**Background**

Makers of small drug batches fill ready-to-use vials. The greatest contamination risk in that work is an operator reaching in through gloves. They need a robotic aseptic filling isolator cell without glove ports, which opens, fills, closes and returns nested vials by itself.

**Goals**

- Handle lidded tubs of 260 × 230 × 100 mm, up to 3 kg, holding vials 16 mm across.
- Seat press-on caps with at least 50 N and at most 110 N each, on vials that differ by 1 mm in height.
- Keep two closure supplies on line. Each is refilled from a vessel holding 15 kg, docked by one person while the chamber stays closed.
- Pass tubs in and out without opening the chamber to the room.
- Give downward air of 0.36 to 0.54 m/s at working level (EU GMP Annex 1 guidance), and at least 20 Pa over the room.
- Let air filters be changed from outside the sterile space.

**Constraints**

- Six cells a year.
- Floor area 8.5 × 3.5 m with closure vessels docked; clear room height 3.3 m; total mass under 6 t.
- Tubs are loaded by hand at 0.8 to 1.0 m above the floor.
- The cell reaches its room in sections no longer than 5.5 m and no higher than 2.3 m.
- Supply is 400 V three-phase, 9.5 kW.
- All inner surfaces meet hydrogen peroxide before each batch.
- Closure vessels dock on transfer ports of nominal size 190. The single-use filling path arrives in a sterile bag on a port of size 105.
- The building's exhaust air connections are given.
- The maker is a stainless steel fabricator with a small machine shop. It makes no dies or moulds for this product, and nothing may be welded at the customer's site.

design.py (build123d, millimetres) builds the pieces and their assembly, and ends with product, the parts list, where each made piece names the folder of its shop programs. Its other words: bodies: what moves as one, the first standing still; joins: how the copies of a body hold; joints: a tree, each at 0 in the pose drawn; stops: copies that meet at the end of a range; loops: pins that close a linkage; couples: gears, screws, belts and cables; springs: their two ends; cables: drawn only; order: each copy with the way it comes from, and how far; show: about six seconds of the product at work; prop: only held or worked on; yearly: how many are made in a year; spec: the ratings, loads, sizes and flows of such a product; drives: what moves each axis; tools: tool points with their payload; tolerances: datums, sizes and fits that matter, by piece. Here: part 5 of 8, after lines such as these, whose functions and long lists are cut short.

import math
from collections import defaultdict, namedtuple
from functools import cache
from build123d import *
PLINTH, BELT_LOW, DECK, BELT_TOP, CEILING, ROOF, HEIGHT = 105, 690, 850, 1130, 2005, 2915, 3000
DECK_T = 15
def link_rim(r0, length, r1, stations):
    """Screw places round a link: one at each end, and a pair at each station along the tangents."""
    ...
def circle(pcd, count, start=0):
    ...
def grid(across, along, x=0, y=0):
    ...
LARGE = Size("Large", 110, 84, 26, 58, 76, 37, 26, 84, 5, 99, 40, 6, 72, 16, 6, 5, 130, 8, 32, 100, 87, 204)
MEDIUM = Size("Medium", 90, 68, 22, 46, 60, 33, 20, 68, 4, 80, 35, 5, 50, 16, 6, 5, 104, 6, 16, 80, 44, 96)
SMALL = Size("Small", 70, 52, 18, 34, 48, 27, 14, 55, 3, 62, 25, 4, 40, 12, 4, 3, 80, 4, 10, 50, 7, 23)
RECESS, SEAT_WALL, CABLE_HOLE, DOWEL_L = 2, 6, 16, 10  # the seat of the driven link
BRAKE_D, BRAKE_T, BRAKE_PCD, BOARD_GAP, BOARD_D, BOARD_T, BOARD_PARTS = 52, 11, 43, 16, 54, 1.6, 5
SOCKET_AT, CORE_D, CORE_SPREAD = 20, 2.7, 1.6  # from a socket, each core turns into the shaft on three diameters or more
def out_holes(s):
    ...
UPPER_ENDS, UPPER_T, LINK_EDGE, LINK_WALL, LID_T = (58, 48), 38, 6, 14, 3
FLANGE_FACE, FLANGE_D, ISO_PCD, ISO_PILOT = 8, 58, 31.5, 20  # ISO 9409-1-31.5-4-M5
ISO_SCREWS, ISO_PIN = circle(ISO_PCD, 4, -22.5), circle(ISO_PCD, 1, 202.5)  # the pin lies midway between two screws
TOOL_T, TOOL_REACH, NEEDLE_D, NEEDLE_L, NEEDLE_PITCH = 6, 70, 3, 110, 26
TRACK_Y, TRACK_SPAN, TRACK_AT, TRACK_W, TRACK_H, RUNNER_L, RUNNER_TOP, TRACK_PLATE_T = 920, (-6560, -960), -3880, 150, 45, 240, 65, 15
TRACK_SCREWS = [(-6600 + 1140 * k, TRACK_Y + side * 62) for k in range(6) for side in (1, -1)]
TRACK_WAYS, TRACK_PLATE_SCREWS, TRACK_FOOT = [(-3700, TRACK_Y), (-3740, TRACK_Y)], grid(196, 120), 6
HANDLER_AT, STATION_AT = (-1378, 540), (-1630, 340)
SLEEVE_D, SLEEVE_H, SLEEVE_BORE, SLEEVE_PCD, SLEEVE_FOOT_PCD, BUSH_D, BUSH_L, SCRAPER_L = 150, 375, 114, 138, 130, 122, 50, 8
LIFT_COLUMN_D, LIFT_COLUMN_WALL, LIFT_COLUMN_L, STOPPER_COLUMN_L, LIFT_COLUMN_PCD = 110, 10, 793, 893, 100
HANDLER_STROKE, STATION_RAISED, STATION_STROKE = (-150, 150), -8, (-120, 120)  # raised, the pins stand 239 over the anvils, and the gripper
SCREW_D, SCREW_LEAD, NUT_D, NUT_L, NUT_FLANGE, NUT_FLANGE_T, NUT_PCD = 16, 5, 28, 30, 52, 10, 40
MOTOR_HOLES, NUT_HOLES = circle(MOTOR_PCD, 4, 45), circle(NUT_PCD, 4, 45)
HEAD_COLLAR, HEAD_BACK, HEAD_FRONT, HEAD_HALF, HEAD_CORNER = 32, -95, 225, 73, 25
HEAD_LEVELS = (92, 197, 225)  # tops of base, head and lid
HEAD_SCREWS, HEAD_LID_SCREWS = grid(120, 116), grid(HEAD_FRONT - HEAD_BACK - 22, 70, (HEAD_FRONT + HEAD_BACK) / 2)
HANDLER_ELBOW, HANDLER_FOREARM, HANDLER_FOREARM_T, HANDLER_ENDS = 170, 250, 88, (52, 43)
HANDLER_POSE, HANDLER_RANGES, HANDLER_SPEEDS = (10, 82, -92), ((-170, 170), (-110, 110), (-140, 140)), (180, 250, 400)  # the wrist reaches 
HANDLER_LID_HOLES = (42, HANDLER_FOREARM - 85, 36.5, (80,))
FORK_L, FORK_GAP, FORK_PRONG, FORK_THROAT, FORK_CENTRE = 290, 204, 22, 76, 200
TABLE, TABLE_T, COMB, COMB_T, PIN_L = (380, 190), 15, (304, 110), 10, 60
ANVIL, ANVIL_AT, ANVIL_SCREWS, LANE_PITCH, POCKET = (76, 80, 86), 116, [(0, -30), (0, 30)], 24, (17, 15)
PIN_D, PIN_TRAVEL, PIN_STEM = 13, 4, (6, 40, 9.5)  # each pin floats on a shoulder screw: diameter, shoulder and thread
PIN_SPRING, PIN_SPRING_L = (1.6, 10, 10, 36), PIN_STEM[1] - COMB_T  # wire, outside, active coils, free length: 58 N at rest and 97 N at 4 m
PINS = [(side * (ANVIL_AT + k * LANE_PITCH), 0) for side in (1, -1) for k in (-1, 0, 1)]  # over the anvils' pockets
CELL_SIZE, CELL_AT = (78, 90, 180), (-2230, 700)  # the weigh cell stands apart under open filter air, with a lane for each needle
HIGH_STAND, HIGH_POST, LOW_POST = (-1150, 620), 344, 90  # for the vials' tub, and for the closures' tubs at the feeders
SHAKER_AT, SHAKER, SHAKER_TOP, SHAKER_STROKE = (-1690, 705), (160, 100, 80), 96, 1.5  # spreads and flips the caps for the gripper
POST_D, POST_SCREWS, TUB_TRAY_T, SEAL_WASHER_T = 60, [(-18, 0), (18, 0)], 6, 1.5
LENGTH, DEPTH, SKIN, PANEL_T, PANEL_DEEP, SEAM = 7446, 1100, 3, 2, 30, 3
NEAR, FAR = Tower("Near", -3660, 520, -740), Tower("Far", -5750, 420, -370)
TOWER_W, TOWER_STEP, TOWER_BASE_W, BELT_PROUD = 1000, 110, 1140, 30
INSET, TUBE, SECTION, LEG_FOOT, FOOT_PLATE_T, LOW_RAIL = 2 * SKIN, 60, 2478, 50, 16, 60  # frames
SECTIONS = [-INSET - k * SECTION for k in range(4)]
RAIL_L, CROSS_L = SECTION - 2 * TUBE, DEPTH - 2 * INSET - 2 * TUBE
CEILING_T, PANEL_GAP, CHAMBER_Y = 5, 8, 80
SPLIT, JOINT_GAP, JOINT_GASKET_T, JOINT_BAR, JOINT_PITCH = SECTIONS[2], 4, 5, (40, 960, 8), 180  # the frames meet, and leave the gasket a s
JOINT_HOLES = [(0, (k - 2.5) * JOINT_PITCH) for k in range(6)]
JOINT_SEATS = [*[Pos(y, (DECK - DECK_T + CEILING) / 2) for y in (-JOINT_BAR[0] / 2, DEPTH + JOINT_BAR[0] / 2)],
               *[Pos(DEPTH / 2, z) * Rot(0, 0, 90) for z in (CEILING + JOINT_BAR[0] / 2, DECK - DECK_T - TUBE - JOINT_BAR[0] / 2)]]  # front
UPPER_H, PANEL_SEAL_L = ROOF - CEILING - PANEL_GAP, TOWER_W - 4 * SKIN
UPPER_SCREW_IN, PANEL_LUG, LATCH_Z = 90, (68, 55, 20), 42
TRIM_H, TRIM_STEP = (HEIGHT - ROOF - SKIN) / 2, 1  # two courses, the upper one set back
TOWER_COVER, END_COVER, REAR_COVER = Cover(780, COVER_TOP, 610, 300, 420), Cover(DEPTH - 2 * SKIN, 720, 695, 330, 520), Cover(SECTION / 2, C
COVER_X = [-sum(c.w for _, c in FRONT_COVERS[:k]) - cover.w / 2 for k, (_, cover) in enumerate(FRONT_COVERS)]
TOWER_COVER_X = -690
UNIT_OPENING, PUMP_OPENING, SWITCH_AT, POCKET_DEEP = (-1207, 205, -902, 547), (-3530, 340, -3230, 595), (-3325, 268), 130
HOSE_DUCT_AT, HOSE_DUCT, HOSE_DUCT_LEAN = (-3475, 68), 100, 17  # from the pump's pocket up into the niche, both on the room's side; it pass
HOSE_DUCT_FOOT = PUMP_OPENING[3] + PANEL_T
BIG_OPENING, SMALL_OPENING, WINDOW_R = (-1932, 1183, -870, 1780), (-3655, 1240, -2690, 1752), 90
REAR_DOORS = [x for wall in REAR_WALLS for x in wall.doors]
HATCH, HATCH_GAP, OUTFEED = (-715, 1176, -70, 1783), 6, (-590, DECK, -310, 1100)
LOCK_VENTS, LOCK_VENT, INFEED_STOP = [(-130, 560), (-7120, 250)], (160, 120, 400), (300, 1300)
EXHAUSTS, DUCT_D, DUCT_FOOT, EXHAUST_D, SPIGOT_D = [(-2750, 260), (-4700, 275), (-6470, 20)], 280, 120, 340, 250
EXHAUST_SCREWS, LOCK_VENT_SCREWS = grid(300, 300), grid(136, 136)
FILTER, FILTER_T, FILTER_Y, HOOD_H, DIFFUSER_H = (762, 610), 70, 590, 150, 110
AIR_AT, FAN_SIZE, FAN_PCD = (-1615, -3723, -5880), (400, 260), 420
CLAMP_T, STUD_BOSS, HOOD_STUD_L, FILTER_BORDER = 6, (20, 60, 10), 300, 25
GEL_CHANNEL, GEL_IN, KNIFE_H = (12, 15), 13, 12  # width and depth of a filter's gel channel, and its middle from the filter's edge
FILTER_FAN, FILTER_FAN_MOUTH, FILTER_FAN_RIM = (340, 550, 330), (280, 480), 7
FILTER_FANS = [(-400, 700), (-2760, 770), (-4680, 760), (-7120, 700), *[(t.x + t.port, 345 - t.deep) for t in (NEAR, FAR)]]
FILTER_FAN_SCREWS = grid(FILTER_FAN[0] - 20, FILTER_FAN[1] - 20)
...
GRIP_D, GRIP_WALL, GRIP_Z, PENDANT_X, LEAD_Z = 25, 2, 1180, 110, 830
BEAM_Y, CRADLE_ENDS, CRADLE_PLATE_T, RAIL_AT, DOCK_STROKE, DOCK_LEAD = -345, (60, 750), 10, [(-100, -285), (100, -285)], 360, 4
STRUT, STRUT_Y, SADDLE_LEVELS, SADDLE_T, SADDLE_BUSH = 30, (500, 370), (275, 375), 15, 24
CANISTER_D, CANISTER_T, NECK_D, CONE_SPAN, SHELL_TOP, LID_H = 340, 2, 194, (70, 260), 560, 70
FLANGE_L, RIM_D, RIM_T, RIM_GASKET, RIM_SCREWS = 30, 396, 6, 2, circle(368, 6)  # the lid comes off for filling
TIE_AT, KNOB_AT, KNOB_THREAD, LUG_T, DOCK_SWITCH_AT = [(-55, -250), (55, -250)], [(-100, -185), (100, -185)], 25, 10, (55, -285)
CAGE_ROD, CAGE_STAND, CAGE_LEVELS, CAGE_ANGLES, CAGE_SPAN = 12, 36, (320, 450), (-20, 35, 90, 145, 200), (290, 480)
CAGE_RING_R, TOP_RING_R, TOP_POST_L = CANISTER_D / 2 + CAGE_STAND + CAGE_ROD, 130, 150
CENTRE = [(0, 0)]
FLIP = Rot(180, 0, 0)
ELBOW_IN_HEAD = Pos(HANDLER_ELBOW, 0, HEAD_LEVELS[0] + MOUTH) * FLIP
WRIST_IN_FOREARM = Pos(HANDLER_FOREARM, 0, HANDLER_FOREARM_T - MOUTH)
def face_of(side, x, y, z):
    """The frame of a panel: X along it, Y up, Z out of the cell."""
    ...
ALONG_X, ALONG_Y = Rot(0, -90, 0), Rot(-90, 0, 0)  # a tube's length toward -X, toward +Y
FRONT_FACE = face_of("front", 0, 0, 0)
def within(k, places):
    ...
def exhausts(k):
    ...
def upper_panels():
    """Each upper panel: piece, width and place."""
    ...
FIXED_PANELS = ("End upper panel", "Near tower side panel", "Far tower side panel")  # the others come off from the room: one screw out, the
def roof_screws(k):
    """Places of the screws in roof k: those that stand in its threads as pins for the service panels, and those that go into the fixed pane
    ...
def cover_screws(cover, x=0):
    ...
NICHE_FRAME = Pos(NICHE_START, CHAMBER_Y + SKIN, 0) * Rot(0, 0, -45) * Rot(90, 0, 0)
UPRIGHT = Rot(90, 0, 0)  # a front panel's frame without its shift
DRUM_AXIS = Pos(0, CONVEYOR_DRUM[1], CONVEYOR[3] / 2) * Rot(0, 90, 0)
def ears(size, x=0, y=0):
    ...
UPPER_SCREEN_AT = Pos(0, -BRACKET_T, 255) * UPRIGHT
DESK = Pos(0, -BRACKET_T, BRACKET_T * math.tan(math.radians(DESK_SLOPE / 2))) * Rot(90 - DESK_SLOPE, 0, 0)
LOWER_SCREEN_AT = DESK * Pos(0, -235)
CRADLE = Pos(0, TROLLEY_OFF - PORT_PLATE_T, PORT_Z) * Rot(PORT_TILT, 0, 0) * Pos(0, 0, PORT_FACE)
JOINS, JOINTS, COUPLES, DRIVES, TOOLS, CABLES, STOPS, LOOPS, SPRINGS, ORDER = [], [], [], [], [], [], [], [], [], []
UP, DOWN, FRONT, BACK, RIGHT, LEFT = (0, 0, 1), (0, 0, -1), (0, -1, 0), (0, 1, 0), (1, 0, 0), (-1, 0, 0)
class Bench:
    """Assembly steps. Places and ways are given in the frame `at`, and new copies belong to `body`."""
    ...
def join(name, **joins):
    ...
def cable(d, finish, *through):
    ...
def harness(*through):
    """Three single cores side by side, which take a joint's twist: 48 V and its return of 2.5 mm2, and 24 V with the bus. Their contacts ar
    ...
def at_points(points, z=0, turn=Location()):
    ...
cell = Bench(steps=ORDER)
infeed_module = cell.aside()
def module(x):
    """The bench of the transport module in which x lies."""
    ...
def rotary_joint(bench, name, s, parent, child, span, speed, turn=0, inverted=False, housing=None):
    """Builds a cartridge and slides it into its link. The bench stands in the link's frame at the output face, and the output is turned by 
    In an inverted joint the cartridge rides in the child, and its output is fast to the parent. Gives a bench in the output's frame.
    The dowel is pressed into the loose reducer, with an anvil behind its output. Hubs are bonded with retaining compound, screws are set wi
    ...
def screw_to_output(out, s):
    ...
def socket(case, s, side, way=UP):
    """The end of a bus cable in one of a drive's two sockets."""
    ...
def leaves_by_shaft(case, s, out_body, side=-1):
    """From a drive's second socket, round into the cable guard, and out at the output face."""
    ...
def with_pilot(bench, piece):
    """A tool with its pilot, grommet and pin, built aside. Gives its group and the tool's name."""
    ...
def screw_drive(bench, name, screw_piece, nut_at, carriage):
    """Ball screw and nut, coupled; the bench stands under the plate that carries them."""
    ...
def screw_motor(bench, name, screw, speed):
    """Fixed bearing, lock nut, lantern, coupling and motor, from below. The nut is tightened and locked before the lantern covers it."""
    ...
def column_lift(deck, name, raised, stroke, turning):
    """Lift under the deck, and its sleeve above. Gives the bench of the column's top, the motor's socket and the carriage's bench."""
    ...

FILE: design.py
def tub_handler():
    top, motor, slider = column_lift(cell.on(Pos(*HANDLER_AT, DECK)), "handler lift", 0, HANDLER_STROKE, True)
    head = top.on(Pos(0, 0, HEAD_COLLAR))
    head.put("Head collar", travel=15)
    head.put("Head base", travel=15)
    head.screws("Cap", 5, 50, circle(LIFT_COLUMN_PCD, 6), 10, travel=140)
    arm = head.aside()
    housing = arm.put("Handler head")
    elbow = arm.on(ELBOW_IN_HEAD)
    spans = [[pose - high, pose - low] for pose, (low, high) in zip(HANDLER_POSE, HANDLER_RANGES)]  # these two axes point down
    forearm = rotary_joint(elbow, "handler elbow", MEDIUM, "handler column", "handler forearm", spans[1], HANDLER_SPEEDS[1], -HANDLER_POSE[1], housing=housing)
    housing = forearm.put("Handler forearm", travel=20)
    screw_to_output(forearm, MEDIUM)
    forearm.put("Handler lid", Pos(0, 0, HANDLER_FOREARM_T), travel=10)
    forearm.screws("Button", 3, 8, link_rim(*HANDLER_LID_HOLES), HANDLER_FOREARM_T + LID_T)
    wrist = forearm.on(WRIST_IN_FOREARM)
    hand = rotary_joint(wrist, "handler wrist", SMALL, "handler forearm", "handler fork", spans[2], HANDLER_SPEEDS[2], -HANDLER_POSE[2], housing=housing)
    forearm.put("Wrist rear cap", Pos(HANDLER_FOREARM, 0, -RECESS) * FLIP, way=DOWN, travel=10, glue=housing)
    hand.put("Tool flange", travel=15)
    hand.screws("Cap", 4, 12, out_holes(SMALL), 3.5)
    loose, fork = with_pilot(hand.on(Pos(0, 0, FLANGE_FACE)), "Fork")
    hand.fit("handler tool", loose, UP, 15)
    hand.screws("Button", 5, 12, ISO_SCREWS, FLANGE_FACE + TOOL_T)
    TOOLS.append({"on": fork, "at": hand.point(FORK_CENTRE, 0, FLANGE_FACE), "payload_kg": 3})
    head.fit("handler arm", arm, UP, 120)
    head.screws("Button", 6, 30, HEAD_SCREWS, HEAD_LEVELS[0] + 10, travel=120)
    head.put("Head lid", Pos(0, 0, HEAD_LEVELS[1]), travel=20)
    head.screws("Cap", 4, 35, HEAD_LID_SCREWS, HEAD_LEVELS[2] - 5)
    harness(*leaves_by_shaft(slider, LARGE, "handler column"), head.via((0, 0, 110), UP), head.via((70, 0, 205), RIGHT), head.via((HANDLER_ELBOW - 20, -SOCKET_AT, 206), RIGHT), socket(elbow, MEDIUM, 1))
    end = forearm.on(Pos(HANDLER_FOREARM, 0))
    harness(*leaves_by_shaft(elbow, MEDIUM, "handler forearm"), forearm.via((30, 0, 42), RIGHT), end.via((-64, 0, 50), (1, 0, -0.8)), end.via((-36, 0, 22), (1, 0, -1)), end.via((-28, 3, 8), (0.5, 0.4, -1)),
            end.via((-10, 16, -3), (1, 0.4, 0)), socket(wrist, SMALL, 1))
    return motor, socket(slider, LARGE, 1)


def stopper_station():
    deck = cell.on(Pos(*STATION_AT, DECK))
    top, motor, _ = column_lift(deck, "stopper lift", STATION_RAISED, STATION_STROKE, False)
    for side in (1, -1):
        anvil = deck.on(Pos(side * ANVIL_AT, 0, SLEEVE_H + TABLE_T))
        anvil.put("Anvil", travel=20)
        anvil.screws("Cap", 5, 30, ANVIL_SCREWS, -TABLE_T, -1)
    head = top.aside()
    comb = head.put("Comb")
    for k, (x, y) in enumerate(PINS):
        name = f"stopper pin {k + 1}"
        lane = head.on(Pos(x, y), name)
        screw = lane.put("Shoulder screw", Pos(0, 0, COMB_T), travel=55)
        spring = lane.on(body=top.body).put("Pin spring", Pos(0, 0, -PIN_SPRING_L), way=DOWN, travel=45)
        pin = lane.put("Stopper pin", way=DOWN, travel=45)
        lane.joint(name, "slide", name, (0, 0, COMB_T / 2), on=top.body, range=[0, PIN_TRAVEL])
        STOPS.extend([{"joint": name, "at": 0, "between": [screw, comb]}, {"joint": name, "at": PIN_TRAVEL, "between": [pin, comb]}])
        SPRINGS.append({"copy": spring, "from": [top.body, lane.point(0, 0, 0)], "to": [name, lane.point(0, 0, -PIN_SPRING_L)]})
    top.fit("comb", head, UP, 70)
    top.screws("Button", 5, 20, circle(LIFT_COLUMN_PCD, 6), COMB_T)
    return motor


def screw_from_below(deck, aside):
    """Two screws through the deck, on washers that seal their holes."""
    deck.put("Seal washer", *at_points(POST_SCREWS, -DECK_T - SEAL_WASHER_T), way=DOWN)
    deck.detour((0, 0, -30), (aside, 0, 0))
    deck.screws("Button", 6, 30, POST_SCREWS, -DECK_T - SEAL_WASHER_T, -1)
    deck.detour((0, 0, -35), (aside, 0, 0))


def weigh_station():
    deck = cell.on(Pos(*CELL_AT, DECK))
    deck.put("Weigh cell", travel=20)
    screw_from_below(deck, 100)


def closure_feeder(where, stand):
    tub_stand(stand, LOW_POST, "Low post", -100, 90)
    deck = module(where[0]).on(Pos(*where, DECK))
    deck.put("Closure feeder")
    deck.detour((0, 0, 5), (0, 80, 0), (0, 0, 1200))
    screw_from_below(deck, -100)


def cap_shaker():
    """Shakes its tray until the gripper's camera finds caps that lie free and upright, and again when these are used up. Its two level axes are not drawn"""
    deck = cell.on(Pos(*SHAKER_AT, DECK))
    platform = deck.on(body="shaker platform")
    unit = [deck.copy("Shaker base"), platform.copy("Shaker platform")]
    deck.step(unit, UP, 20)
    screw_from_below(deck, -100)
    platform.put("Closure tub", Pos(0, 0, SHAKER_TOP), travel=20, magnet=unit[1])
    span = [-SHAKER_STROKE, SHAKER_STROKE]
    deck.joint("shaker", "slide", platform.body, (0, 0, SHAKER[2] - 15), range=span)
    STOPS.extend({"joint": "shaker", "at": end, "between": unit} for end in span)
    DRIVES.append({"joint": "shaker", "by": unit, "rated": 60, "peak": 120, "speed": 300, "brake": False})


def tub_stand(where, height, post, aside, turn=0):
    deck = module(where[0]).on(Pos(*where, DECK))
    stand = deck.aside()
    foot = stand.put(post)
    plate = stand.put("Tub tray", Pos(0, 0, height + TUB_TRAY_T), travel=20, weld=foot)
    deck.fit(plate, stand, UP, 20)
    screw_from_below(deck, aside)
    deck.put("Tub" if post == "High post" else "Closure tub", Pos(0, 0, height + TUB_TRAY_T) * Rot(0, 0, turn), travel=20, rests=plate)


def base_frame(k):
    """Welded from square tube, on four levelling feet. Gives its top rails and its low rails."""
    right, left, front, rear = SECTIONS[k] - TUBE / 2, SECTIONS[k + 1] + TUBE / 2, INSET + TUBE / 2, DEPTH - INSET - TUBE / 2
    high, low = DECK - DECK_T - TUBE / 2, LOW_RAIL + TUBE / 2
    frame, legs, tops, lows = cell.aside(), {}, [], []
    for y in (front, rear):
        if y == rear:
            crosses = {x: [frame.put("Cross rail", Pos(x, front + TUBE / 2, z) * ALONG_Y, way=BACK, weld=legs[x, front]) for z in (high, low)] for x in (right, left)}
        legs[right, y] = frame.put("Leg", Pos(right, y, LEG_FOOT), way=BACK, weld=crosses[right] if y == rear else [])
        tops.append(frame.put("Long rail", Pos(right - TUBE / 2, y, high) * ALONG_X, way=UP if y == rear else LEFT, weld=legs[right, y]))
        lows.append(frame.put("Long rail", Pos(right - TUBE / 2, y, low) * ALONG_X, way=BACK, weld=legs[right, y]))
        legs[left, y] = frame.put("Leg", Pos(left, y, LEG_FOOT), way=LEFT, weld=[tops[-1], lows[-1], *(crosses[left] if y == rear else [])])
    for (x, y), leg in legs.items():
        foot(frame, x, y, leg)
    module(right).fit(f"frame {k + 1}", frame, BACK, 1200)
    return tops, lows, [crosses[right][0], crosses[left][0]]


def foot(bench, x, y, leg):
    bench.put("Foot plate", Pos(x, y, LEG_FOOT), way=DOWN, travel=20, weld=leg)
    bench.put("Levelling foot", Pos(x, y, 0), way=DOWN, travel=50)


def tower_frame(t, top_rail):
    front, high = INSET + TUBE / 2 - t.deep - TOWER_STEP, DECK - DECK_T - TUBE / 2
    sides = (t.x - INSET - TUBE / 2, t.x - INSET - 1.5 * TUBE - CROSS_L)
    frame = cell.aside()
    rail = frame.put("Cross rail", Pos(sides[0] - TUBE / 2, front, high) * ALONG_X)
    legs, rails = [], []
    for x in sides:
        legs.append(frame.put("Leg", Pos(x, front, LEG_FOOT), way=FRONT, weld=rail))
        rails.append(frame.put(f"{t.name} tower rail", Pos(x, front + TUBE / 2, high) * ALONG_Y, weld=legs[-1]))
        foot(frame, x, front, legs[-1])
    module(t.x).fit(t.name + " tower frame", frame, FRONT, 100)
    join(top_rail, weld=rails)
    return legs


def with_nuts(bench, piece, faces, z, way=UP, travel=60, **joins):
    """A sheet that has its clinch nuts pressed in before it is fitted; faces lists frames with their points."""
    group = bench.aside()
    sheet = group.put(piece, **joins)
    for at, points in faces:
        group.on(at).clinch(points, z, sheet)
    bench.fit(sheet, group, way, travel)
    return sheet


def face_sheet(at, piece, covers, rails, nuts=()):
    return with_nuts(module(at.position.X).on(at), piece, [(Location(), [*[p for cover, x in covers for p in cover_screws(cover, x)], *nuts])], -2 * SKIN, weld=rails)


def hang_cover(at, piece, cover):
    """A base cover with its two welded handles, on two captive screws."""
    face = cell.on(at)
    group = face.aside()
    plate = group.put(piece)
    if cover.handle:
        group.put("Handle", *[Pos(side * cover.spread, cover.handle) for side in (1, -1)], weld=plate)
    face.fit(plate, group, UP, 30)
    face.put("Cover screw", *at_points(cover_screws(cover)), travel=20)


def tower_skins(t, legs, deck):
    bench, at, tower = module(t.x), Pos(t.x, 0, 0), t.name + " tower "
    nuts = [(face_of("front", 0, -t.deep - TOWER_STEP, 0), cover_screws(TOWER_COVER, TOWER_COVER_X))]
    if t is NEAR:
        bench.put("Swivel plate", face_of("front", SWIVEL_AT[0], INSET - t.deep - TOWER_STEP, SWIVEL_AT[2]), way=FRONT, weld=legs[0])
    base = with_nuts(bench.on(at), tower + "base", nuts, -2 * SKIN, FRONT, 700, weld=legs)
    if t is NEAR:
        bench.put("Belt lug", face_of("right", t.x - SKIN + BOX_DEEP - PANEL_T, *BOX_LOCK), way=RIGHT, travel=40, weld=base)
    bench.put(tower + "plinth", at, way=FRONT, travel=700, weld=base)
    wall = bench.put(tower + "wall", at, way=FRONT, travel=600, weld=deck)
    wall_pads(bench.on(TOWER_DOORS[t]), wall, TOWER_FIXINGS)
    ledge = bench.put(tower + "ledge", Pos(t.x, 0, BELT_TOP), way=FRONT, travel=600, weld=wall)
    bench.put(tower + "belt", at, way=FRONT, travel=700, weld=ledge)
    return base, wall


def ceiling(k, seams):
    """The plate, with all that is welded to it and with its diffuser. Without the studs' rods, nothing on it stands higher than its lugs."""
    lid = cell.aside()
    plate = lid.put(f"Ceiling {'ABC'[k]}", Pos(0, 0, CEILING))
    for _, foot in bulkhead_feet(k):
        lid.on(foot).put("Belt lug", *at_points(BULKHEAD_FEET), way=BACK, travel=40, weld=plate)
    for x, y in exhausts(k):
        lid.put("Exhaust duct", Pos(x, y, DECK + DUCT_FOOT), way=DOWN, weld=plate)
    for name, _, at in upper_panels():
        if name not in FIXED_PANELS and within(k, [tuple(at.position)]):
            lid.put("Panel lug", at * Pos(0, -UPPER_H / 2 - PANEL_GAP) * Rot(0, 90, 0), weld=plate)
    if k:
        joint_bar(lid, k, JOINT_SEATS[2], JOINT_GAP, UP, plate)
    air = lid.on(Pos(AIR_AT[k], FILTER_Y, CEILING))
    for side in (1, -1):
        seat = air.on(Pos(side * FILTER[0] / 2, 0))
        half = seat.put("Knife edge", weld=plate)
        seat.put("Knife edge", Rot(0, 0, 180), weld=[plate, half])
    air.put("Hood stud", *at_points(HOOD_STUDS), weld=plate)
    air.put("Wall pad", *[Pos(0, 0, -CEILING_T - WALL_PAD[2]) * pad * FLIP for pad in pairs(DIFFUSER_SCREWS)], way=DOWN, weld=plate)
    if k == 0:
        lid.put("Riser grommet", Pos(*RISER_AT, CEILING - DECK_T + 5), travel=20, press=plate)
    air.put("Grommet", Pos(*LIGHT_WAY, -CEILING_T), travel=15, press=plate)
    air.put("Diffuser", Pos(0, 0, -CEILING_T), way=DOWN)
    air.screws("Button", 6, 16, DIFFUSER_SCREWS, -CEILING_T - WALL_PAD[2] - DIFFUSER_EAR, -1, travel=DIFFUSER_H)
    module(AIR_AT[k]).fit(plate, lid, UP, 1200)
    join(plate, weld=seams)


def bulkhead_feet(k):
    """The two bulkheads of a section, each with the frame of its lugs' faces, which look toward the section's middle."""
    right, left = BULKHEADS[2 * k:2 * k + 2]
    return [(right, face_of("left", right, DEPTH / 2, CEILING)), (left, face_of("right", left - SKIN, DEPTH / 2, CEILING))]


JOINT_FACE = face_of("right", SPLIT, 0, 0)


def joint_bar(bench, k, seat, gap, way, on):
    """One bar of a pair, on section k's side of the joint."""
    bench.put("Joint bar", JOINT_FACE * seat * Pos(0, 0, gap / 2 if k == 1 else -gap / 2 - JOINT_BAR[2]), way=way, weld=on)


def join_modules():
    """The gasket is hung over the track's end, and the infeed module is rolled up to it and bolted on."""
    face, reach = cell.on(JOINT_FACE), SPLIT - TRACK_SPAN[0] + RUNNER_L
    face.put("Joint gasket")
    face.detour((0, 0, -10), (0, -1, 0), (0, 0, -reach))
    cell.fit("infeed module", infeed_module)
    cell.detour((-10, 0, 0), (0, 0, -1), (-reach, 0, 0))
    for seat, gap in zip(JOINT_SEATS, (JOINT_GAP, JOINT_GAP, JOINT_GAP, 0)):
        bars, half = face.on(seat), gap / 2 + JOINT_BAR[2]
        bars.screws("Cap", 8, 30, JOINT_HOLES, half, travel=40 if gap else 120)
        bars.put("Lock nut M8", *at_points(JOINT_HOLES, -half, FLIP), way=DOWN, travel=20 if gap else 120)
    for x in sorted({x for x, _ in TRACK_SCREWS if x < SPLIT}):  # by the rear door
        cell.screws("Button", 6, 16, [p for p in TRACK_SCREWS if p[0] == x], DECK + TRACK_FOOT)
        cell.detour((0, 0, 550), (REAR_DOORS[1] - x, 0, 0), (0, 400, 0))


def plenum(k):
    """All that stands on a ceiling is screwed on after the last weld, and goes in from the side, under the room's ceiling."""
    top, over_lugs = cell.on(Pos(0, 0, CEILING)), (0, 0, PANEL_LUG[1] + 5)
    for x, foot in bulkhead_feet(k):
        with_nuts(top.on(Pos(x, DEPTH / 2)), "Bulkhead", [(Location(), BULKHEAD_SCREWS)], ROOF - CEILING - SKIN, BACK, DEPTH)
        cell.on(foot).screws("Button", 5, 12, BULKHEAD_FEET, SKIN)
    for place in exhausts(k):
        top.put("Exhaust unit", Pos(*place))
        top.detour((0, 0, KNIFE_H + 3), (0, DEPTH + EXHAUST_D, 0))
        top.on(Pos(*place)).screws("Button", 5, 12, EXHAUST_SCREWS, FILTER_FAN_RIM)
        top.detour((0, 0, 17), (-20, 0, 0))
    for piece, places, screws in (("Lock vent", LOCK_VENTS, LOCK_VENT_SCREWS), ("Filter fan", FILTER_FANS, FILTER_FAN_SCREWS)):
        for x, y in within(k, places):
            top.put(piece, Pos(x, y))
            top.detour(over_lugs, (0, math.copysign(DEPTH, y - FILTER_Y), 0))
            top.on(Pos(x, y)).screws("Button", 5, 12, screws, FILTER_FAN_RIM)
    air, clamp = top.on(Pos(AIR_AT[k], FILTER_Y)), FILTER_T + HOOD_H
    air.put("Lock nut M8", *at_points(HOOD_STUDS, clamp - CLAMP_T - 2, FLIP), travel=110)
    for side in (1, -1):
        air.put("Ceiling filter", Pos(side * FILTER[0] / 2, 0))
        air.detour(over_lugs, (0, DEPTH, 0))
    hood = air.aside()
    box = hood.put("Filter hood", Pos(0, 0, clamp - CLAMP_T))
    hood.put("Hood clamp", Pos(0, 0, clamp - CLAMP_T), weld=box)
    for side in (1, -1):
        fan = hood.on(Pos(side * FILTER[0] / 2, 0, clamp))
        fan.put("Fan")
        fan.screws("Cap", 6, 16, circle(FAN_PCD, 3), 4)
    air.fit(f"hood {k + 1}", hood)
    air.detour((0, 0, HOOD_STUD_L - clamp + 2 * CLAMP_T), (0, DEPTH, 0))
    air.put("Lock nut M8", *at_points(HOOD_STUDS, clamp), travel=90)


def roof(k):
    group, high = cell.aside(), ROOF + SKIN
    plate = group.put(f"Roof {'ABC'[k]}", Pos(0, 0, ROOF))
    front = ("Long trim", face_of("front", SECTIONS[0], 0, high), BACK) if k == 0 else (f"{(NEAR, FAR)[k - 1].name} tower trim", Pos((NEAR, FAR)[k - 1].x, 0, high), BACK)
    ends = {0: [("End trim", face_of("right", 0, DEPTH, high), LEFT)], 1: [], 2: [("End trim", face_of("left", -LENGTH, 0, high), RIGHT)]}[k]
    for piece, at, inward in [("Long trim", face_of("rear", SECTIONS[k + 1], DEPTH, high), FRONT), front, *ends]:
        lower = group.put(piece, at, weld=plate)
        group.put(piece, Pos(Vector(inward) * TRIM_STEP + Vector(0, 0, TRIM_H)) * at, weld=lower)
    cell.fit(plate, group, UP, 100)
    pegs, fixed = roof_screws(k)
    cell.screws("Button", 5, 12, pegs, high)
    cell.screws("Button", 6, 16, fixed, high)


def pairs(points):
    """The frame midway between each two points, with Y along them."""
    return [Pos((x0 + x1) / 2, (z0 + z1) / 2) * Rot(0, 0, 90 * (z0 == z1)) for (x0, z0), (x1, z1) in zip(points[::2], points[1::2])]


def wall_pads(site, wall, fixings):
    face = site.on(face_of("front", 0, CHAMBER_Y + SKIN, 0))
    for place in pairs(fixings):
        face.put("Wall pad", place, way=DOWN, weld=wall)


def glass_door(name, at, wall):
    """Hinges, lock plate and stay are bolted through the glass."""
    site, rod, tube = cell.on(at), name + " stay rod", name + " stay tube"
    door = site.aside(body=name)
    seal = site.put("Door seal", face_of("front", 0, CHAMBER_Y, 0), way=FRONT, travel=100, glue=wall)
    inside = door.on(face_of("front", 0, CHAMBER_Y - DOOR_SEAL[1], 0))
    glass = inside.put("Door glass")
    for level in BIG_HINGE_LEVELS:
        hinge = [door.copy("Door hinge base", Pos(*BIG_HINGE, level), "frame"), door.copy("Door hinge leaf", Pos(*BIG_HINGE, level))]
        door.step(hinge, RIGHT, 110)
    lock_at = face_of("front", LOCK_AT[0], CHAMBER_Y, LOCK_AT[1])
    door.step([door.copy("Door lock", lock_at, "frame"), door.copy("Door lock plate", lock_at)], LEFT, 100)
    start, end = Pos(STAY_FROM, STAY_Y, STAY_Z), Pos(STAY_TO, STAY_Y, STAY_Z)
    door.step([door.copy("Stay bracket", start, "frame"), door.copy("Stay tube", start, tube), door.copy("Stay rod", end, rod), door.copy("Stay plate", end)], UP, 110)
    inside.put("Wall pad", *pairs(GLASS_BOLTS), way=DOWN, travel=20)
    inside.screws("Button", 6, 30, GLASS_BOLTS, GLASS_T + 10)
    site.fit(name, door, FRONT, 120)
    face = site.on(face_of("front", 0, CHAMBER_Y, 0))
    face.screws("Button", 6, 30, DOOR_FIXINGS, FITTING_T)
    site.joint(name, "hinge", name, (*BIG_HINGE, BIG_HINGE_LEVELS[1]), range=[0, 90], holds_by="hand")  # shut, the guard lock holds it
    site.joint(name + " stay swing", "hinge", tube, (STAY_FROM, STAY_Y, STAY_Z))
    site.joint(name + " stay travel", "slide", rod, (STAY_FROM + STAY_TUBE, STAY_Y, STAY_Z), RIGHT, on=tube)
    LOOPS.append({"between": [rod, name], "at": site.point(STAY_TO, STAY_Y, STAY_Z), "axis": list(UP)})
    STOPS.extend([{"joint": name, "at": 0, "between": [glass, seal]}, {"joint": name, "at": 90, "between": hinge}])


def tower_door(t, wall):
    """Lets a hand to the hopper, and the hopper out for washing."""
    site, name = cell.on(TOWER_DOORS[t]), t.name.lower() + " tower door"
    door, face = site.aside(body=name), site.on(face_of("front", 0, CHAMBER_Y, 0))
    face.put("Grommet", Pos(*TOWER_LEAD, -4.5), travel=15, press=wall)
    seal = face.put("Tower door seal", glue=wall)
    inside = door.on(face_of("front", 0, CHAMBER_Y - DOOR_SEAL[1], 0))
    glass = inside.put("Tower door glass")
    for level in BIG_HINGE_LEVELS:
        hinge = [door.copy("Door hinge base", Pos(*BIG_HINGE, level), "frame"), door.copy("Door hinge leaf", Pos(*BIG_HINGE, level))]
        door.step(hinge, RIGHT, 110)
    lock_at = face_of("front", TOWER_LOCK_AT[0], CHAMBER_Y, TOWER_LOCK_AT[1]) * Rot(0, 0, -90)
    door.step([door.copy("Door lock", lock_at, "frame"), door.copy("Door lock plate", lock_at)], UP, 100)
    inside.put("Wall pad", *pairs(TOWER_BOLTS), way=DOWN, travel=20)
    inside.screws("Button", 6, 30, TOWER_BOLTS, GLASS_T + 10)
    site.fit(name, door, FRONT, 120)
    face.screws("Button", 6, 30, TOWER_FIXINGS, FITTING_T)
    site.joint(name, "hinge", name, (*BIG_HINGE, BIG_HINGE_LEVELS[1]), range=[0, 90], holds_by="hand")  # shut, the guard lock holds it
    STOPS.extend([{"joint": name, "at": 0, "between": [glass, seal]}, {"joint": name, "at": 90, "between": hinge}])


def middle(opening):
    return (opening[0] + opening[2]) / 2, (opening[1] + opening[3]) / 2

def small_door():
    door = cell.aside(body="small door")
    back = door.on(face_of("front", 0, -SMALL_DOOR_OFF, 0))
    frame = back.put("Small door")
    back.put("Handle", Pos(*DOOR_HANDLE_AT, SMALL_DOOR_T), weld=frame)
    for level in SMALL_HINGE_LEVELS:
        hinge = [door.copy("Pin hinge base", Pos(*SMALL_HINGE, level), "frame"), door.copy("Pin hinge leaf", Pos(*SMALL_HINGE, level))]
        door.step(hinge, RIGHT, 40)
        join(hinge[1], weld=frame)
    back.put("Small door pane", Pos(*middle(SMALL_OPENING), -PANE_T), way=DOWN, glue=frame)
    seal = back.put("Small door seal", Pos(0, 0, -SMALL_DOOR_OFF), way=DOWN, glue=frame)
    back.put("Door sensor", Pos(*DOOR_SWITCH_AT), glue=frame)
    back.put("Door catch", Pos(*CATCH_AT, -CATCH[2]), way=DOWN, travel=40, glue=frame)
    cell.on(FRONT_FACE).put("Door catch", Pos(*CATCH_AT), travel=40, glue=door_skin)
    cell.fit("small door", door, FRONT, 100)
    cell.on(FRONT_FACE).screws("Button", 5, 20, SMALL_DOOR_FIXINGS, 6)
    cell.joint("small door", "hinge", "small door", (*SMALL_HINGE, SMALL_HINGE_LEVELS[1]), range=[0, 90], holds_by="hand", after={"console": -45})  # shut, the catch holds it
    STOPS.extend([{"joint": "small door", "at": 0, "between": [seal, door_skin]}, {"joint": "small door", "at": 90, "between": [frame, hinge[0]]}])


def blind_hatch():
    face = cell.on(FRONT_FACE * Pos(*middle(HATCH)))
    face.put("Hatch frame", Pos(0, 0, -SKIN), way=DOWN, weld=outfeed_skin)
    hatch = face.aside()
    plate = hatch.put("Hatch", Pos(0, 0, -PANEL_T))
    hatch.put("Weld stud", *at_points(HATCH_STUDS, STUD_MELT - PANEL_T, FLIP), way=DOWN, weld=plate)
    hatch.put("Hatch gasket", Pos(0, 0, -PANEL_T), way=DOWN)
    face.fit("hatch", hatch, UP, 30)
    face.put("Nut M5", *at_points(HATCH_STUDS, -2 * SKIN, FLIP), way=DOWN, travel=20)


def box_hatch():
    face = cell.on(face_of("right", NEAR.x - SKIN, 0, 0))
    hatch = face.put("Box hatch", Pos(*middle(BOX_HATCH), BOX_DEEP), travel=40)
    face.put("Box hinge", *[Pos(BOX_HATCH[0], z) for z in BOX_HINGES], travel=40, weld=[hatch, near_base])
    face.screws("Button", 5, 12, [BOX_LOCK], BOX_DEEP)


def tub_way(way):
    """Two rails that bear a tub, and a belt between them that moves it."""
    deck, top, name = module(way.at.position.X).on(Pos(0, 0, DECK) * way.at), TUB_RAIL + WEAR_T, way.name.lower() + " belt"
    travel = CEILING - DECK + 50 if way.entry == UP else RAIL_LENGTH + 60
    belt = deck.on(Pos(0, way.belt))
    drum = belt.on(DRUM_AXIS)
    unit = [belt.copy("Conveyor"), drum.copy("Conveyor drum", Pos(0, 0, 4 - CONVEYOR[0] / 2), name)]
    belt.step(unit, way.entry, travel)
    screw_from_below(belt, 100)
    drum.joint(name, "hinge", name)
    DRIVES.append({"joint": name, "by": unit, "rated": 0.8, "peak": 1.2, "speed": 240, "brake": False})
    for x in TUB_RAILS:
        start = Pos(x, -RAIL_LENGTH / 2, TUB_RAIL / 2) * ALONG_Y
        rail = deck.put("Infeed rail", start, way=way.entry, travel=travel)
        deck.put("Tube plug 40", start * FLIP, way=FRONT, travel=20, press=rail)
    deck.put("Infeed wear strip", *[Pos(x, 0, top) for x in TUB_RAILS], way=way.entry, travel=travel)
    deck.screws("Flat", 6, 65, [(x, y) for x in TUB_RAILS for y in way.screws], top)
    if way.stop:
        ends = [(x, END_BAR_AT) for x in TUB_RAILS]
        deck.put("End bar", Pos(0, END_BAR_AT, top), travel=30)
        deck.screws("Cap", 5, 75, ends, top + END_BAR[2])
        deck.put("Nut M5", *at_points(ends, 0, FLIP), way=DOWN, travel=20)


def shutter(name, at):
    """Closes a pass of a lock, gas-tight. Its frame stands on the deck, facing away from the wall."""
    wall, leaf = module(at.position.X).on(at), name + " leaf"
    unit = [wall.copy("Shutter frame"), wall.copy("Shutter leaf", Pos(0, SHUTTER_SILL + SHUTTER_LEAF[1] / 2, 1.05), leaf)]
    wall.step(unit, BACK, 1200)
    wall.screws("Button", 6, 16, SHUTTER_SCREWS, -SKIN, -1)
    wall.joint(name, "slide", leaf, (0, SHUTTER_LEAF[1] / 2, 6), BACK, range=[0, SHUTTER_STROKE])
    STOPS.extend({"joint": name, "at": end, "between": unit} for end in (0, SHUTTER_STROKE))
    DRIVES.append({"joint": name, "by": unit, "rated": 100, "peak": 150, "speed": 200, "brake": True})


def chamber_probe(side, x):
    probe = module(x).on(face_of(side, x, *PROBE_AT))
    probe.put("Chamber probe", travel=30)
    probe.screws("Button", 6, 16, WALL_UNIT_SCREWS, -SKIN, -1)


POCKET_FLOOR = FRONT_FACE * Pos(*middle(PUMP_OPENING), PANEL_T - SKIN - POCKET_DEEP)


def pump_panel():
    """A fixed panel with the pump's pocket, which drains to the room, and the duct that keeps the product hoses out of the base."""
    group = cell.aside()
    plate = group.put("Pump cover", face_of("front", COVER_X[5], 0, 0), weld=front_sheet)
    pocket = group.put("Pump pocket", POCKET_FLOOR * Pos(0, 0, -PANEL_T) * FLIP, way=BACK, weld=plate)
    cell.fit(plate, group, FRONT, 700)
    cell.put("Hose duct", Pos(*HOSE_DUCT_AT, HOSE_DUCT_FOOT) * Rot(-HOSE_DUCT_LEAN, 0, 0) * Rot(0, 0, 90), weld=[pocket, decks[1]])
    cell.detour((-200, 0, 0), (0, 0, -200), (0, DEPTH, 0))


def pump_and_switch():
    """The dosing pump in its pocket, and the main switch under it."""
    face, floor = cell.on(FRONT_FACE), cell.on(POCKET_FLOOR)
    pump = [floor.copy("Pump"), floor.copy("Pump rotor", body="pump rotor")]
    floor.step(pump, UP, 120)
    floor.screws("Button", 5, 12, PUMP_SCREWS, -PANEL_T, -1)
    floor.joint("pump", "hinge", "pump rotor", (0, 0, 60))
    DRIVES.append({"joint": "pump", "by": pump, "rated": 2, "peak": 4, "speed": 2400, "brake": False})
    switch = face.on(Pos(*SWITCH_AT))
    switch.step([switch.copy("Main switch"), switch.copy("Main switch knob")], UP, 80)
    switch.screws("Cap", 4, 12, SWITCH_SCREWS, -SKIN, -1)


def control_shelf():
    shelf = cell.on(Pos(CONTROL_X, 0, SHELF_Z))
    plate = shelf.put("Control shelf", weld=low_rails[1])
    shelf.put("Standoff", *at_points(grid(BOARD[0] - 10, BOARD[1] - 10, *BOARD_AT), -SHELF_T), way=DOWN, travel=20, press=plate)
    shelf.screws("Cap", 5, 16, [EARTH_AT], -SHELF_T, -1)
    shelf.put("Earth lug", Pos(*EARTH_AT), travel=15)
    shelf.put("Nut M5", Pos(*EARTH_AT, 1), travel=15)
    for name, size, place in CONTROLS:
        shelf.put(name, Pos(*place))
        shelf.screws("Button", 5, 12, ears(size, *place), 3)
    board = shelf.on(Pos(*BOARD_AT, STANDOFF_L - SHELF_T))
    board.put("Bus board")
    board.screws("Button", 3, 8, BOARD_HOLES, BOARD_T)
    shelf.put("Control hood", way=BACK, travel=1000)
    shelf.screws("Button", 5, 12, CONTROL_HOOD_SCREWS, PANEL_T)


def peroxide_unit():
    shelf = cell.on(Pos(UNIT_AT[0], 0, SHELF_Z))
    shelf.put("Unit shelf", weld=low_rails[0])
    shelf.put("Peroxide unit", way=FRONT, travel=450)
    shelf.screws("Cap", 6, 16, UNIT_FEET, 4)
    front = cell.on(face_of("front", UNIT_AT[0], SKIN, UNIT_AT[1]))
    front.put("Unit front")
    front.screws("Button", 5, 12, UNIT_SCREWS)


def port_frame(t):
    return Pos(t.x + t.port, -t.deep - PORT_PLATE_T, PORT_Z) * Rot(PORT_TILT, 0, 0)


def tower_port(t, wall):
    """The port's lever locks the canister on, and swings the door through the stub's mouth to hang over the hopper; its linkage is inside the bought unit"""
    plate = module(t.x).put("Port plate", face_of("front", t.x + t.port + PORT_PLATE_AT[0], -t.deep, PORT_PLATE_AT[1]), way=FRONT, weld=wall)
    axis, name = module(t.x).on(port_frame(t)), t.name.lower() + " port door"
    stub = axis.put("Port stub", Plane((0, 0, STUB_L), x_dir=FRONT, z_dir=DOWN).location, weld=plate)
    port = [axis.copy("Port"), axis.copy("Port door", body=name), axis.copy("Port lever")]
    axis.step(port)
    axis.detour((0, 0, 10), (0, -30, 0), (0, 0, 110))
    join(port[0], clamp=stub)
    axis.joint(name, "hinge", name, (0, *PORT_HINGE), RIGHT, range=[0, PORT_SWING], holds_by=port[:2])
    STOPS.append({"joint": name, "at": 0, "between": port[:2]})
    return port[0]


def niche_port():
    axis = cell.on(NICHE_FRAME * NICHE_PORT)
    hinge = Pos(0, *SMALL_PORT_HINGE)
    port = [axis.copy("Small port"), axis.copy("Small port door", hinge * Rot(SMALL_PORT_SWING, 0, 0) * hinge.inverse(), "small port door")]
    axis.step(port, DOWN, 60)
    axis.joint("small port door", "hinge", "small port door", (0, *SMALL_PORT_HINGE), RIGHT, range=[-SMALL_PORT_SWING, 0], holds_by=port)
    STOPS.append({"joint": "small port door", "at": -SMALL_PORT_SWING, "between": port})
    axis.screws("Button", 6, 16, SMALL_PORT_SCREWS)
    bag = [axis.copy("Beta flange"), axis.copy("Beta bag")]
    axis.step(bag, UP, 25)


def console():
    pivot = cell.on(Pos(*SWIVEL_AT))
    arm = pivot.on(Rot(0, 0, CONSOLE_TURN), "console")
    swivel = [pivot.copy("Swivel base"), arm.copy("Swivel hub")]
    pivot.step(swivel, FRONT, 40)
    cell.on(face_of("front", SWIVEL_AT[0], SKIN - NEAR.deep - TOWER_STEP, SWIVEL_AT[2])).screws("Button", 6, 30, SWIVEL_SCREWS, 10)
    pivot.put("Star knob", Pos(0, 0, 42 + KNOB_THREAD), travel=20)
    group = arm.aside()
    tube = group.put("Console tube", clamp=swivel[1])
    head = Bench(Pos(SCREEN_X, POST_AT[1] - CONSOLE_TUBE / 2, BRACKET_Z), "console", group.steps)
    head.put("Screen bracket", way=FRONT, weld=tube)
    for name, size, at in (("Upper screen", UPPER_SCREEN, UPPER_SCREEN_AT), ("Lower screen", LOWER_SCREEN, LOWER_SCREEN_AT)):
        screen = head.on(at)
        panel = [screen.copy(name), screen.copy(name + " glass", Pos(0, 0, size[2] - 4))]
        screen.step(panel, RIGHT, 550)
        join(panel[1], glue=panel[0])
        screen.screws("Cap", 6, 16, VESA, -BRACKET_T, -1)
    desk = head.on(DESK * Pos(*STOP_AT))
    group.steps.insert(2, {"put": [desk.copy("Stop button")], "from": desk.way(UP), "travel": 60})
    group.steps.insert(3, {"put": [desk.copy("Stop button nut", Pos(0, 0, -BRACKET_T) * FLIP)], "from": desk.way(DOWN), "travel": 45})
    group.put("Console grommet", Pos(CONSOLE_PATH[-1]), travel=20, press=tube)
    arm.fit("console", group, RIGHT, 80)
    pivot.joint("console", "hinge", "console", range=[-45, 0], holds_by=swivel)
    return arm, head


def canister(cradle):
    """A vessel in its cage, which is filled by its lid and goes into the autoclave by itself. Gives its group and its flange."""
    vessel = cradle.aside()
    shell = vessel.put("Canister shell")
    cone = vessel.put("Canister cone", way=DOWN, weld=shell)
    iris = vessel.put("Iris valve", way=DOWN, weld=cone)
    flange = vessel.put("Canister flange", way=DOWN, weld=iris)
    vessel.put("Canister lug", Pos(0, 0, SADDLE_LEVELS[0] + SADDLE_T), way=FRONT, weld=shell)
    bows = [vessel.on(Rot(0, 0, angle)).put("Cage bow", Pos(CANISTER_D / 2, 0), way=RIGHT, weld=shell) for angle in CAGE_ANGLES]
    for level in CAGE_LEVELS:
        vessel.put("Cage ring", Pos(0, 0, level), travel=SHELL_TOP + 20 - level, weld=bows)
    vessel.put("Canister rim", Pos(0, 0, SHELL_TOP - RIM_T), travel=20, weld=shell)
    head, seat = vessel.aside(), SHELL_TOP + RIM_GASKET
    top = seat + LID_H
    lid = head.put("Canister lid", Pos(0, 0, top) * FLIP)
    head.put("Canister rim", Pos(0, 0, seat), way=DOWN, travel=20, weld=lid)
    posts = head.put("Cage post", *at_points(circle(2 * TOP_RING_R, 4, 45), top), weld=lid)
    head.put("Top ring", Pos(0, 0, top + TOP_POST_L + CAGE_ROD / 2), weld=posts)
    head.put("Vent valve", Pos(0, 0, top), travel=140, weld=lid)
    vessel.put("Canister gasket", Pos(0, 0, SHELL_TOP), travel=20)
    vessel.fit(lid, head, UP, 30)
    vessel.screws("Button", 5, 20, RIM_SCREWS, seat + RIM_T)
    for x, y in RIM_SCREWS:
        vessel.put("Nut M5", Pos(x, y, SHELL_TOP - RIM_T) * FLIP)
        vessel.detour((0, 0, -12), (x / 2, y / 2, 0))
    return vessel, flange


def canister_slide(cradle):
    """Two open saddles, tied together, that stay on the trolley's rails. Gives their group and their names."""
    slide = cradle.aside()
    saddles = [slide.put("Saddle", Pos(0, 0, SADDLE_LEVELS[0]))]
    ties = slide.put("Cage post", *at_points(TIE_AT, SADDLE_LEVELS[1] + SADDLE_T - TOP_POST_L), weld=saddles[0])
    saddles.append(slide.put("Saddle", Pos(0, 0, SADDLE_LEVELS[1]), weld=ties))
    for saddle, z, way in zip(saddles, SADDLE_LEVELS, (DOWN, UP)):
        slide.put("Saddle bush", *at_points(RAIL_AT, z), way=way, travel=20, press=saddle)
    return slide, saddles


def trolley(t, port):
    name = t.name.lower() + " trolley"
    lift, dock, carriage = name + " lift", name + " dock", name + " carriage"
    whole = cell.aside(Pos(t.x + t.port, -t.deep - TROLLEY_OFF, 0))
    table = whole.put("Mast table", Pos(0, 0, TABLE_Z))
    uprights, plugs = [], []
    for side in (1, -1):
        x = side * FORK_X
        uprights.append(whole.put("Trolley upright", Pos(x, 0, FORK_TOP), way=DOWN, weld=table))
        whole.put("Trolley fork", Pos(x, FORK_SPAN[0], FORK_TOP), way=DOWN, weld=uprights[-1])
        leg = whole.put("Trolley rear leg", Pos(x, -TUBE / 2 - REAR_LEG_L, REAR_LEG_Z) * ALONG_Y, way=FRONT, weld=uprights[-1])
        plugs.append((Pos(x, -TUBE / 2 - REAR_LEG_L, REAR_LEG_Z) * ALONG_Y * FLIP, REAR_LEG, leg))
        whole.put("Foot plate", Pos(x, CASTOR_Y, REAR_LEG_Z - REAR_LEG / 2), way=DOWN, weld=leg)
    mast = whole.put("Mast", Pos(0, 0, MAST_FOOT), weld=table)
    whole.put("Mast strip", *[face_of("rear", x, MAST[1] / 2, MAST_FOOT) for x in (-MAST[0] / 2, MAST_SLOT / 2)], way=BACK, weld=mast)
    box = whole.put("Drive box", way=FRONT, travel=200, weld=table)
    back, low, high = DRIVE_BOX
    for side in (1, -1):
        whole.put("Drive box side", face_of("right", side * (MAST[0] + PANEL_T) / 2, 0, 0), way=(side, 0, 0), weld=[box, mast])
    bar = whole.on(Pos(0, back - GRIP_D / 2, GRIP_Z))
    grip = bar.put("Grip", way=FRONT, weld=box)
    outward = Vector(GRIP_PATH[0]) - Vector(GRIP_PATH[1])
    bar.put("Grip plug", *[Plane(end, z_dir=outward).location for end in (GRIP_PATH[0], GRIP_PATH[-1])], way=tuple(outward), travel=20, press=grip)
    whole.put("Cable seal", face_of("front", 0, back + DECK_T - 4, LEAD_Z), way=FRONT, travel=20, press=box)
    buffers = [whole.put("Buffer", Pos(*BUFFER_AT, MAST_FOOT), travel=MAST_TOP - MAST_FOOT + 20)]

    slide = whole.aside(body=carriage)
    tongue = slide.put("Tongue", face_of("right", 0, 0, 0))
    slide.put("Slide shelf", Pos(0, 0, SLIDE_LEVELS[0]), way=DOWN, weld=tongue)
    slide.put("Slide shelf", Pos(0, 0, SLIDE_LEVELS[1] - SLIDE_SHELF_T), weld=tongue)
    yoke = slide.put("Arm yoke", Pos(ARM_X + ARM_TUBE / 2, ARM_SPAN[0] - ARM_TUBE / 2, ARM_Z) * ALONG_X, way=RIGHT, travel=220, weld=tongue)
    cradle, beams = slide.on(CRADLE), []
    for x in (ARM_X, -ARM_X):
        arm = slide.put("Cross arm", Pos(x, ARM_SPAN[0], ARM_Z) * ALONG_Y, way=BACK, weld=yoke)
        plugs.append((Pos(x, ARM_SPAN[1], ARM_Z) * ALONG_Y, ARM_TUBE, arm))
        plugs.append((Pos(x + math.copysign(ARM_TUBE / 2, x), ARM_SPAN[0] - ARM_TUBE / 2, ARM_Z) * Rot(0, math.copysign(90, x), 0), ARM_TUBE, yoke))
        struts = [slide.put(piece, Pos(x, y, ARM_Z + ARM_TUBE / 2) * Rot(0, 0, -90), weld=arm) for piece, y in zip(("Short strut", "Long strut"), STRUT_Y)]
        beams.append(cradle.put("Cradle beam", Pos(x, BEAM_Y, CRADLE_ENDS[0]), way=BACK, weld=struts))
    foot_plate = cradle.put("Cradle plate", Pos(0, 0, CRADLE_ENDS[0] - CRADLE_PLATE_T), way=BACK, travel=130, weld=beams)
    cradle.put("Thrust bush", Pos(0, RAIL_AT[0][1], CRADLE_ENDS[0]), travel=20, press=foot_plate)
    spindle = whole.on(Pos(0, 0, TABLE_Z))
    pad_level = SLIDE_LEVELS[0] - SLIDE_PAD_T
    pads = [slide.put("Slide pad", Pos(0, 0, pad_level), way=DOWN), slide.put("Slide pad", Pos(0, 0, SLIDE_LEVELS[1]))]
    slide.screws("Cap", 5, 30, NUT_HOLES, SLIDE_LEVELS[1] + SLIDE_PAD_T)
    screw, nut = screw_drive(spindle, lift, "Mast screw", Pos(0, 0, pad_level - TABLE_Z), carriage)
    slide.step([screw, nut], DOWN, 850)
    slide.screws("Cap", 5, 40, NUT_HOLES, pad_level - NUT_FLANGE_T, -1)
    whole.fit(carriage, slide, UP, 1650)
    head = whole.aside(Pos(0, 0, MAST_TOP))
    cap = head.put("Mast cap")
    buffers.append(head.put("Buffer", Pos(*BUFFER_AT) * FLIP, way=DOWN, travel=15))
    whole.fit(cap, head, UP, 50)
    for side in MAST_SIDES:
        whole.on(Pos(0, 0, MAST_TOP) * side).screws("Button", 5, 12, MAST_CAP_SCREWS)
    STOPS.extend({"joint": lift, "at": end, "between": [pad, buffer]} for end, pad, buffer in zip(TROLLEY_STROKE, pads, buffers))
    whole.put("Thrust bush", Pos(0, 0, MAST_TOP + MAST_CAP_T), travel=20, press=cap)
    motor = screw_motor(spindle, lift, screw, 60)
    whole.joint(lift, "slide", carriage, (0, 0, SLIDE_LEVELS[0]), range=list(TROLLEY_STROKE), after={dock + " wheel": DOCK_STROKE / DOCK_LEAD * 360})

    pack = whole.aside()
    case, (_, rear, floor, front) = pack.put("Battery box", weld=table), BATTERY_BOX
    pack.put("Ballast", *at_points(BALLAST_AT, floor + PANEL_T), way=BACK, travel=100, weld=case)
    lids = [face_of("front", 0, rear, 0), face_of("rear", 0, front, 0)]
    for at in lids:
        pack.on(at).put("Belt lug", *at_points(LID_SCREWS), travel=40, weld=case)
    whole.fit(name + " battery box", pack, DOWN, 320)
    whole.put("Battery", Pos(0, BATTERY_Y, floor + PANEL_T), way=FRONT, travel=250)
    for ear in ears(BATTERY, 0, BATTERY_Y):
        whole.screws("Button", 5, 12, [ear], floor + PANEL_T + 3)
    whole.put("Nut M5", *at_points(ears(BATTERY, 0, BATTERY_Y), floor, FLIP), way=DOWN, travel=20)
    for at in lids:
        whole.on(at).put("Battery lid", travel=30)
        whole.on(at).screws("Button", 5, 12, LID_SCREWS, PANEL_T)
    for side in (1, -1):
        at = Pos(side * FORK_X, CASTOR_Y, 0) * Rot(0, 0, 70 if t is NEAR else 0)
        whole.step([whole.copy("Castor", at), whole.copy("Castor wheel", at * Pos(0, -38, CASTOR_D / 2) * Rot(0, 90, 0))], DOWN, 20)
        axle = whole.on(Pos(side * FORK_X, ROLLER_Y, ROLLER_D / 2) * Rot(0, 90, 0))
        axle.put("Fork roller", Pos(0, 0, FORK_WALL - FORK_SECTION[0] / 2), way=RIGHT)
        axle.screws("Button", 8, 80, CENTRE, FORK_SECTION[0] / 2)
        axle.put("Lock nut M8", Pos(0, 0, -FORK_SECTION[0] / 2) * FLIP, way=DOWN, travel=20)
    pendant = whole.on(Pos(PENDANT_X, back - GRIP_D / 2, GRIP_Z))
    pendant.put("Pendant", face_of("right", 0, 0, 0), way=FRONT)
    pendant.on(UPRIGHT).screws("Cap", 5, 50, CENTRE, 30)
    pendant.on(UPRIGHT).put("Nut M5", Pos(0, 0, -GRIP_D / 2) * FLIP, way=DOWN, travel=20)

    cradle = whole.on(CRADLE, carriage)
    rider = cradle.on(body=name + " canister")
    sledge, saddles = canister_slide(rider)
    lead = sledge.on(Pos(0, RAIL_AT[0][1]))
    screw, nut = lead.copy("Dock screw", body=dock + " wheel"), lead.copy("Dock nut", Pos(0, 0, SADDLE_LEVELS[0]))
    lead.step([screw, nut], DOWN, 500)
    lead.screws("Cap", 5, 30, NUT_HOLES, SADDLE_LEVELS[0] - NUT_FLANGE_T, -1)
    sledge.on(body=carriage).put("Cradle rail", *at_points(RAIL_AT, CRADLE_ENDS[0]), travel=400)
    cradle.fit(name + " saddles", sledge, UP, 100)
    head_plate = cradle.put("Cradle plate", Pos(0, 0, CRADLE_ENDS[1]), travel=20, weld=beams)
    cradle.put("Cage post", *[Pos(x, BEAM_Y, CRADLE_ENDS[1] + CRADLE_PLATE_T) for x in (ARM_X, -ARM_X)], weld=head_plate)
    cradle.screws("Cap", 8, 30, RAIL_AT, CRADLE_ENDS[1] + CRADLE_PLATE_T)
    cradle.screws("Cap", 8, 30, RAIL_AT, CRADLE_ENDS[0] - CRADLE_PLATE_T, -1)
    lead = cradle.on(Pos(0, RAIL_AT[0][1]))
    lead.put("Thrust bush", Pos(0, 0, CRADLE_ENDS[1] + CRADLE_PLATE_T), travel=20, press=head_plate)
    lead.on(body=dock + " wheel").put("Handwheel", Pos(0, 0, CRADLE_ENDS[0] - 62), way=DOWN, travel=40, clamp=screw)
    cradle.put("Dock switch", Pos(*DOCK_SWITCH_AT, CRADLE_ENDS[1]), travel=20)
    vessel, flange = canister(rider)
    rider.fit(name + " canister", vessel, BACK, 150)
    rider.put("Star knob", *at_points(KNOB_AT, SADDLE_LEVELS[0], FLIP), way=DOWN, travel=30)
    lead.joint(dock + " wheel", "hinge", dock + " wheel", (0, 0, CRADLE_ENDS[0] - 5), range=[0, DOCK_STROKE / DOCK_LEAD * 360], holds_by=[screw, nut])
    cradle.joint(dock, "slide", name + " canister", (*RAIL_AT[0], SADDLE_LEVELS[0]))
    COUPLES.append({"follows": dock, "drive": dock + " wheel", "ratio": DOCK_LEAD / 360, "between": [nut, screw], "unit": True})
    STOPS.extend([{"joint": dock + " wheel", "at": 0, "between": [flange, port]}, {"joint": dock + " wheel", "at": DOCK_STROKE / DOCK_LEAD * 360, "between": [saddles[1], head_plate]}])
    for at, size, tube in plugs:
        whole.on(at, carriage if size == ARM_TUBE else None).put(f"Tube plug {size}", travel=15, press=tube)
    TOOLS.append({"on": saddles[0], "at": cradle.point(0, 0, SADDLE_LEVELS[0]), "payload_kg": 15})
    cell.fit(name, whole, (0, -math.sin(math.radians(PORT_TILT)), math.cos(math.radians(PORT_TILT))), 300)
    cable(10, "black rubber", pendant.via((0, -66, -134), (0, -0.2, -1)), pendant.via((0, -70, -300), DOWN), pendant.via((-PENDANT_X / 2, -62, -365), (-1, 0.4, 0)), whole.via((0, back - 10, LEAD_Z), BACK), whole.via((0, back + 15, LEAD_Z), BACK))
    cable(6, "black rubber", whole.via((0, back + 15, LEAD_Z), BACK), whole.via((0, -120, 740), DOWN), whole.via((0, -120, BATTERY_BOX[2] + PANEL_T + BATTERY[2]), DOWN))
    cable(8, "orange plastic", whole.via((100, -100, BATTERY_BOX[2] + PANEL_T + BATTERY[2]), UP), whole.via((110, -40, 320), BACK), whole.via((110, 0, 260), DOWN), motor)


# ---------------------------------------------------------------- wiring
TRUNK_Y, TRUNK_Z, FAN_LANE = 880, 330, 2640
POWER, SIGNAL, MOTOR, BUS = "black rubber", "grey plastic", "orange plastic", "green plastic"
CONTACTORS, MOTOR_SUPPLY, CONTROL_SUPPLY, SAFETY, CONTROLLER, LIFT_DRIVES, FUSES, BREAKERS, AUXILIARY = (0, 10), 1, 2, 3, 4, (5, 6, 9), 7, 8, 11  # places in CONTROLS


def terminal(k, along=0, way=UP, across=0):
    """A terminal on top of a unit of the control shelf."""
    _, (_, _, high), (x, y) = CONTROLS[k]
    return cell.via((CONTROL_X + x + across, y + along, SHELF_Z + high), way)


def branch(n):
    """The outlet of one of the fuse block's seven 24 V ways."""
    return terminal(FUSES, -25, across=-14 - 8 * n)


def board_terminal(x, y, way=UP):
    return cell.via((CONTROL_X + BOARD_AT[0] + x, BOARD_AT[1] + y, SHELF_Z + STANDOFF_L - SHELF_T + 13), way)


def bridge(d, finish, start, end, rise=70):
    """A loop from one terminal up, across and down to another."""
    a, b = Vector(*start[1]), Vector(*end[1])
    crest = Vector((a.X + b.X) / 2, (a.Y + b.Y) / 2, max(a.Z, b.Z) + rise)
    cable(d, finish, start, cell.via(tuple(crest), (b.X - a.X, b.Y - a.Y, 0)), [*end[:2], list(DOWN)])


def trunk(lane, start, x):
    """From a terminal up into its lane at the rear of the base, and along it to near x."""
    y, (x0, y0, _), way = TRUNK_Y + 12 * lane, start[1], RIGHT if x > start[1][0] else LEFT
    return [start, cell.via((x0, (y0 + y) / 2, TRUNK_Z + 6 * lane), BACK), cell.via((x0 + 70 * way[0], y, TRUNK_Z), way), cell.via((x - 120 * way[0], y, TRUNK_Z), way)]


def up_through(x, y, below=130):
    return [cell.via((x, y, DECK - below), UP), cell.via((x, y, DECK + 10), UP)]


def up_to(x, y, below=130):
    """To the socket in the foot of a unit that stands on the deck."""
    return [cell.via((x, y, DECK - below), UP), cell.via((x, y, DECK), UP)]
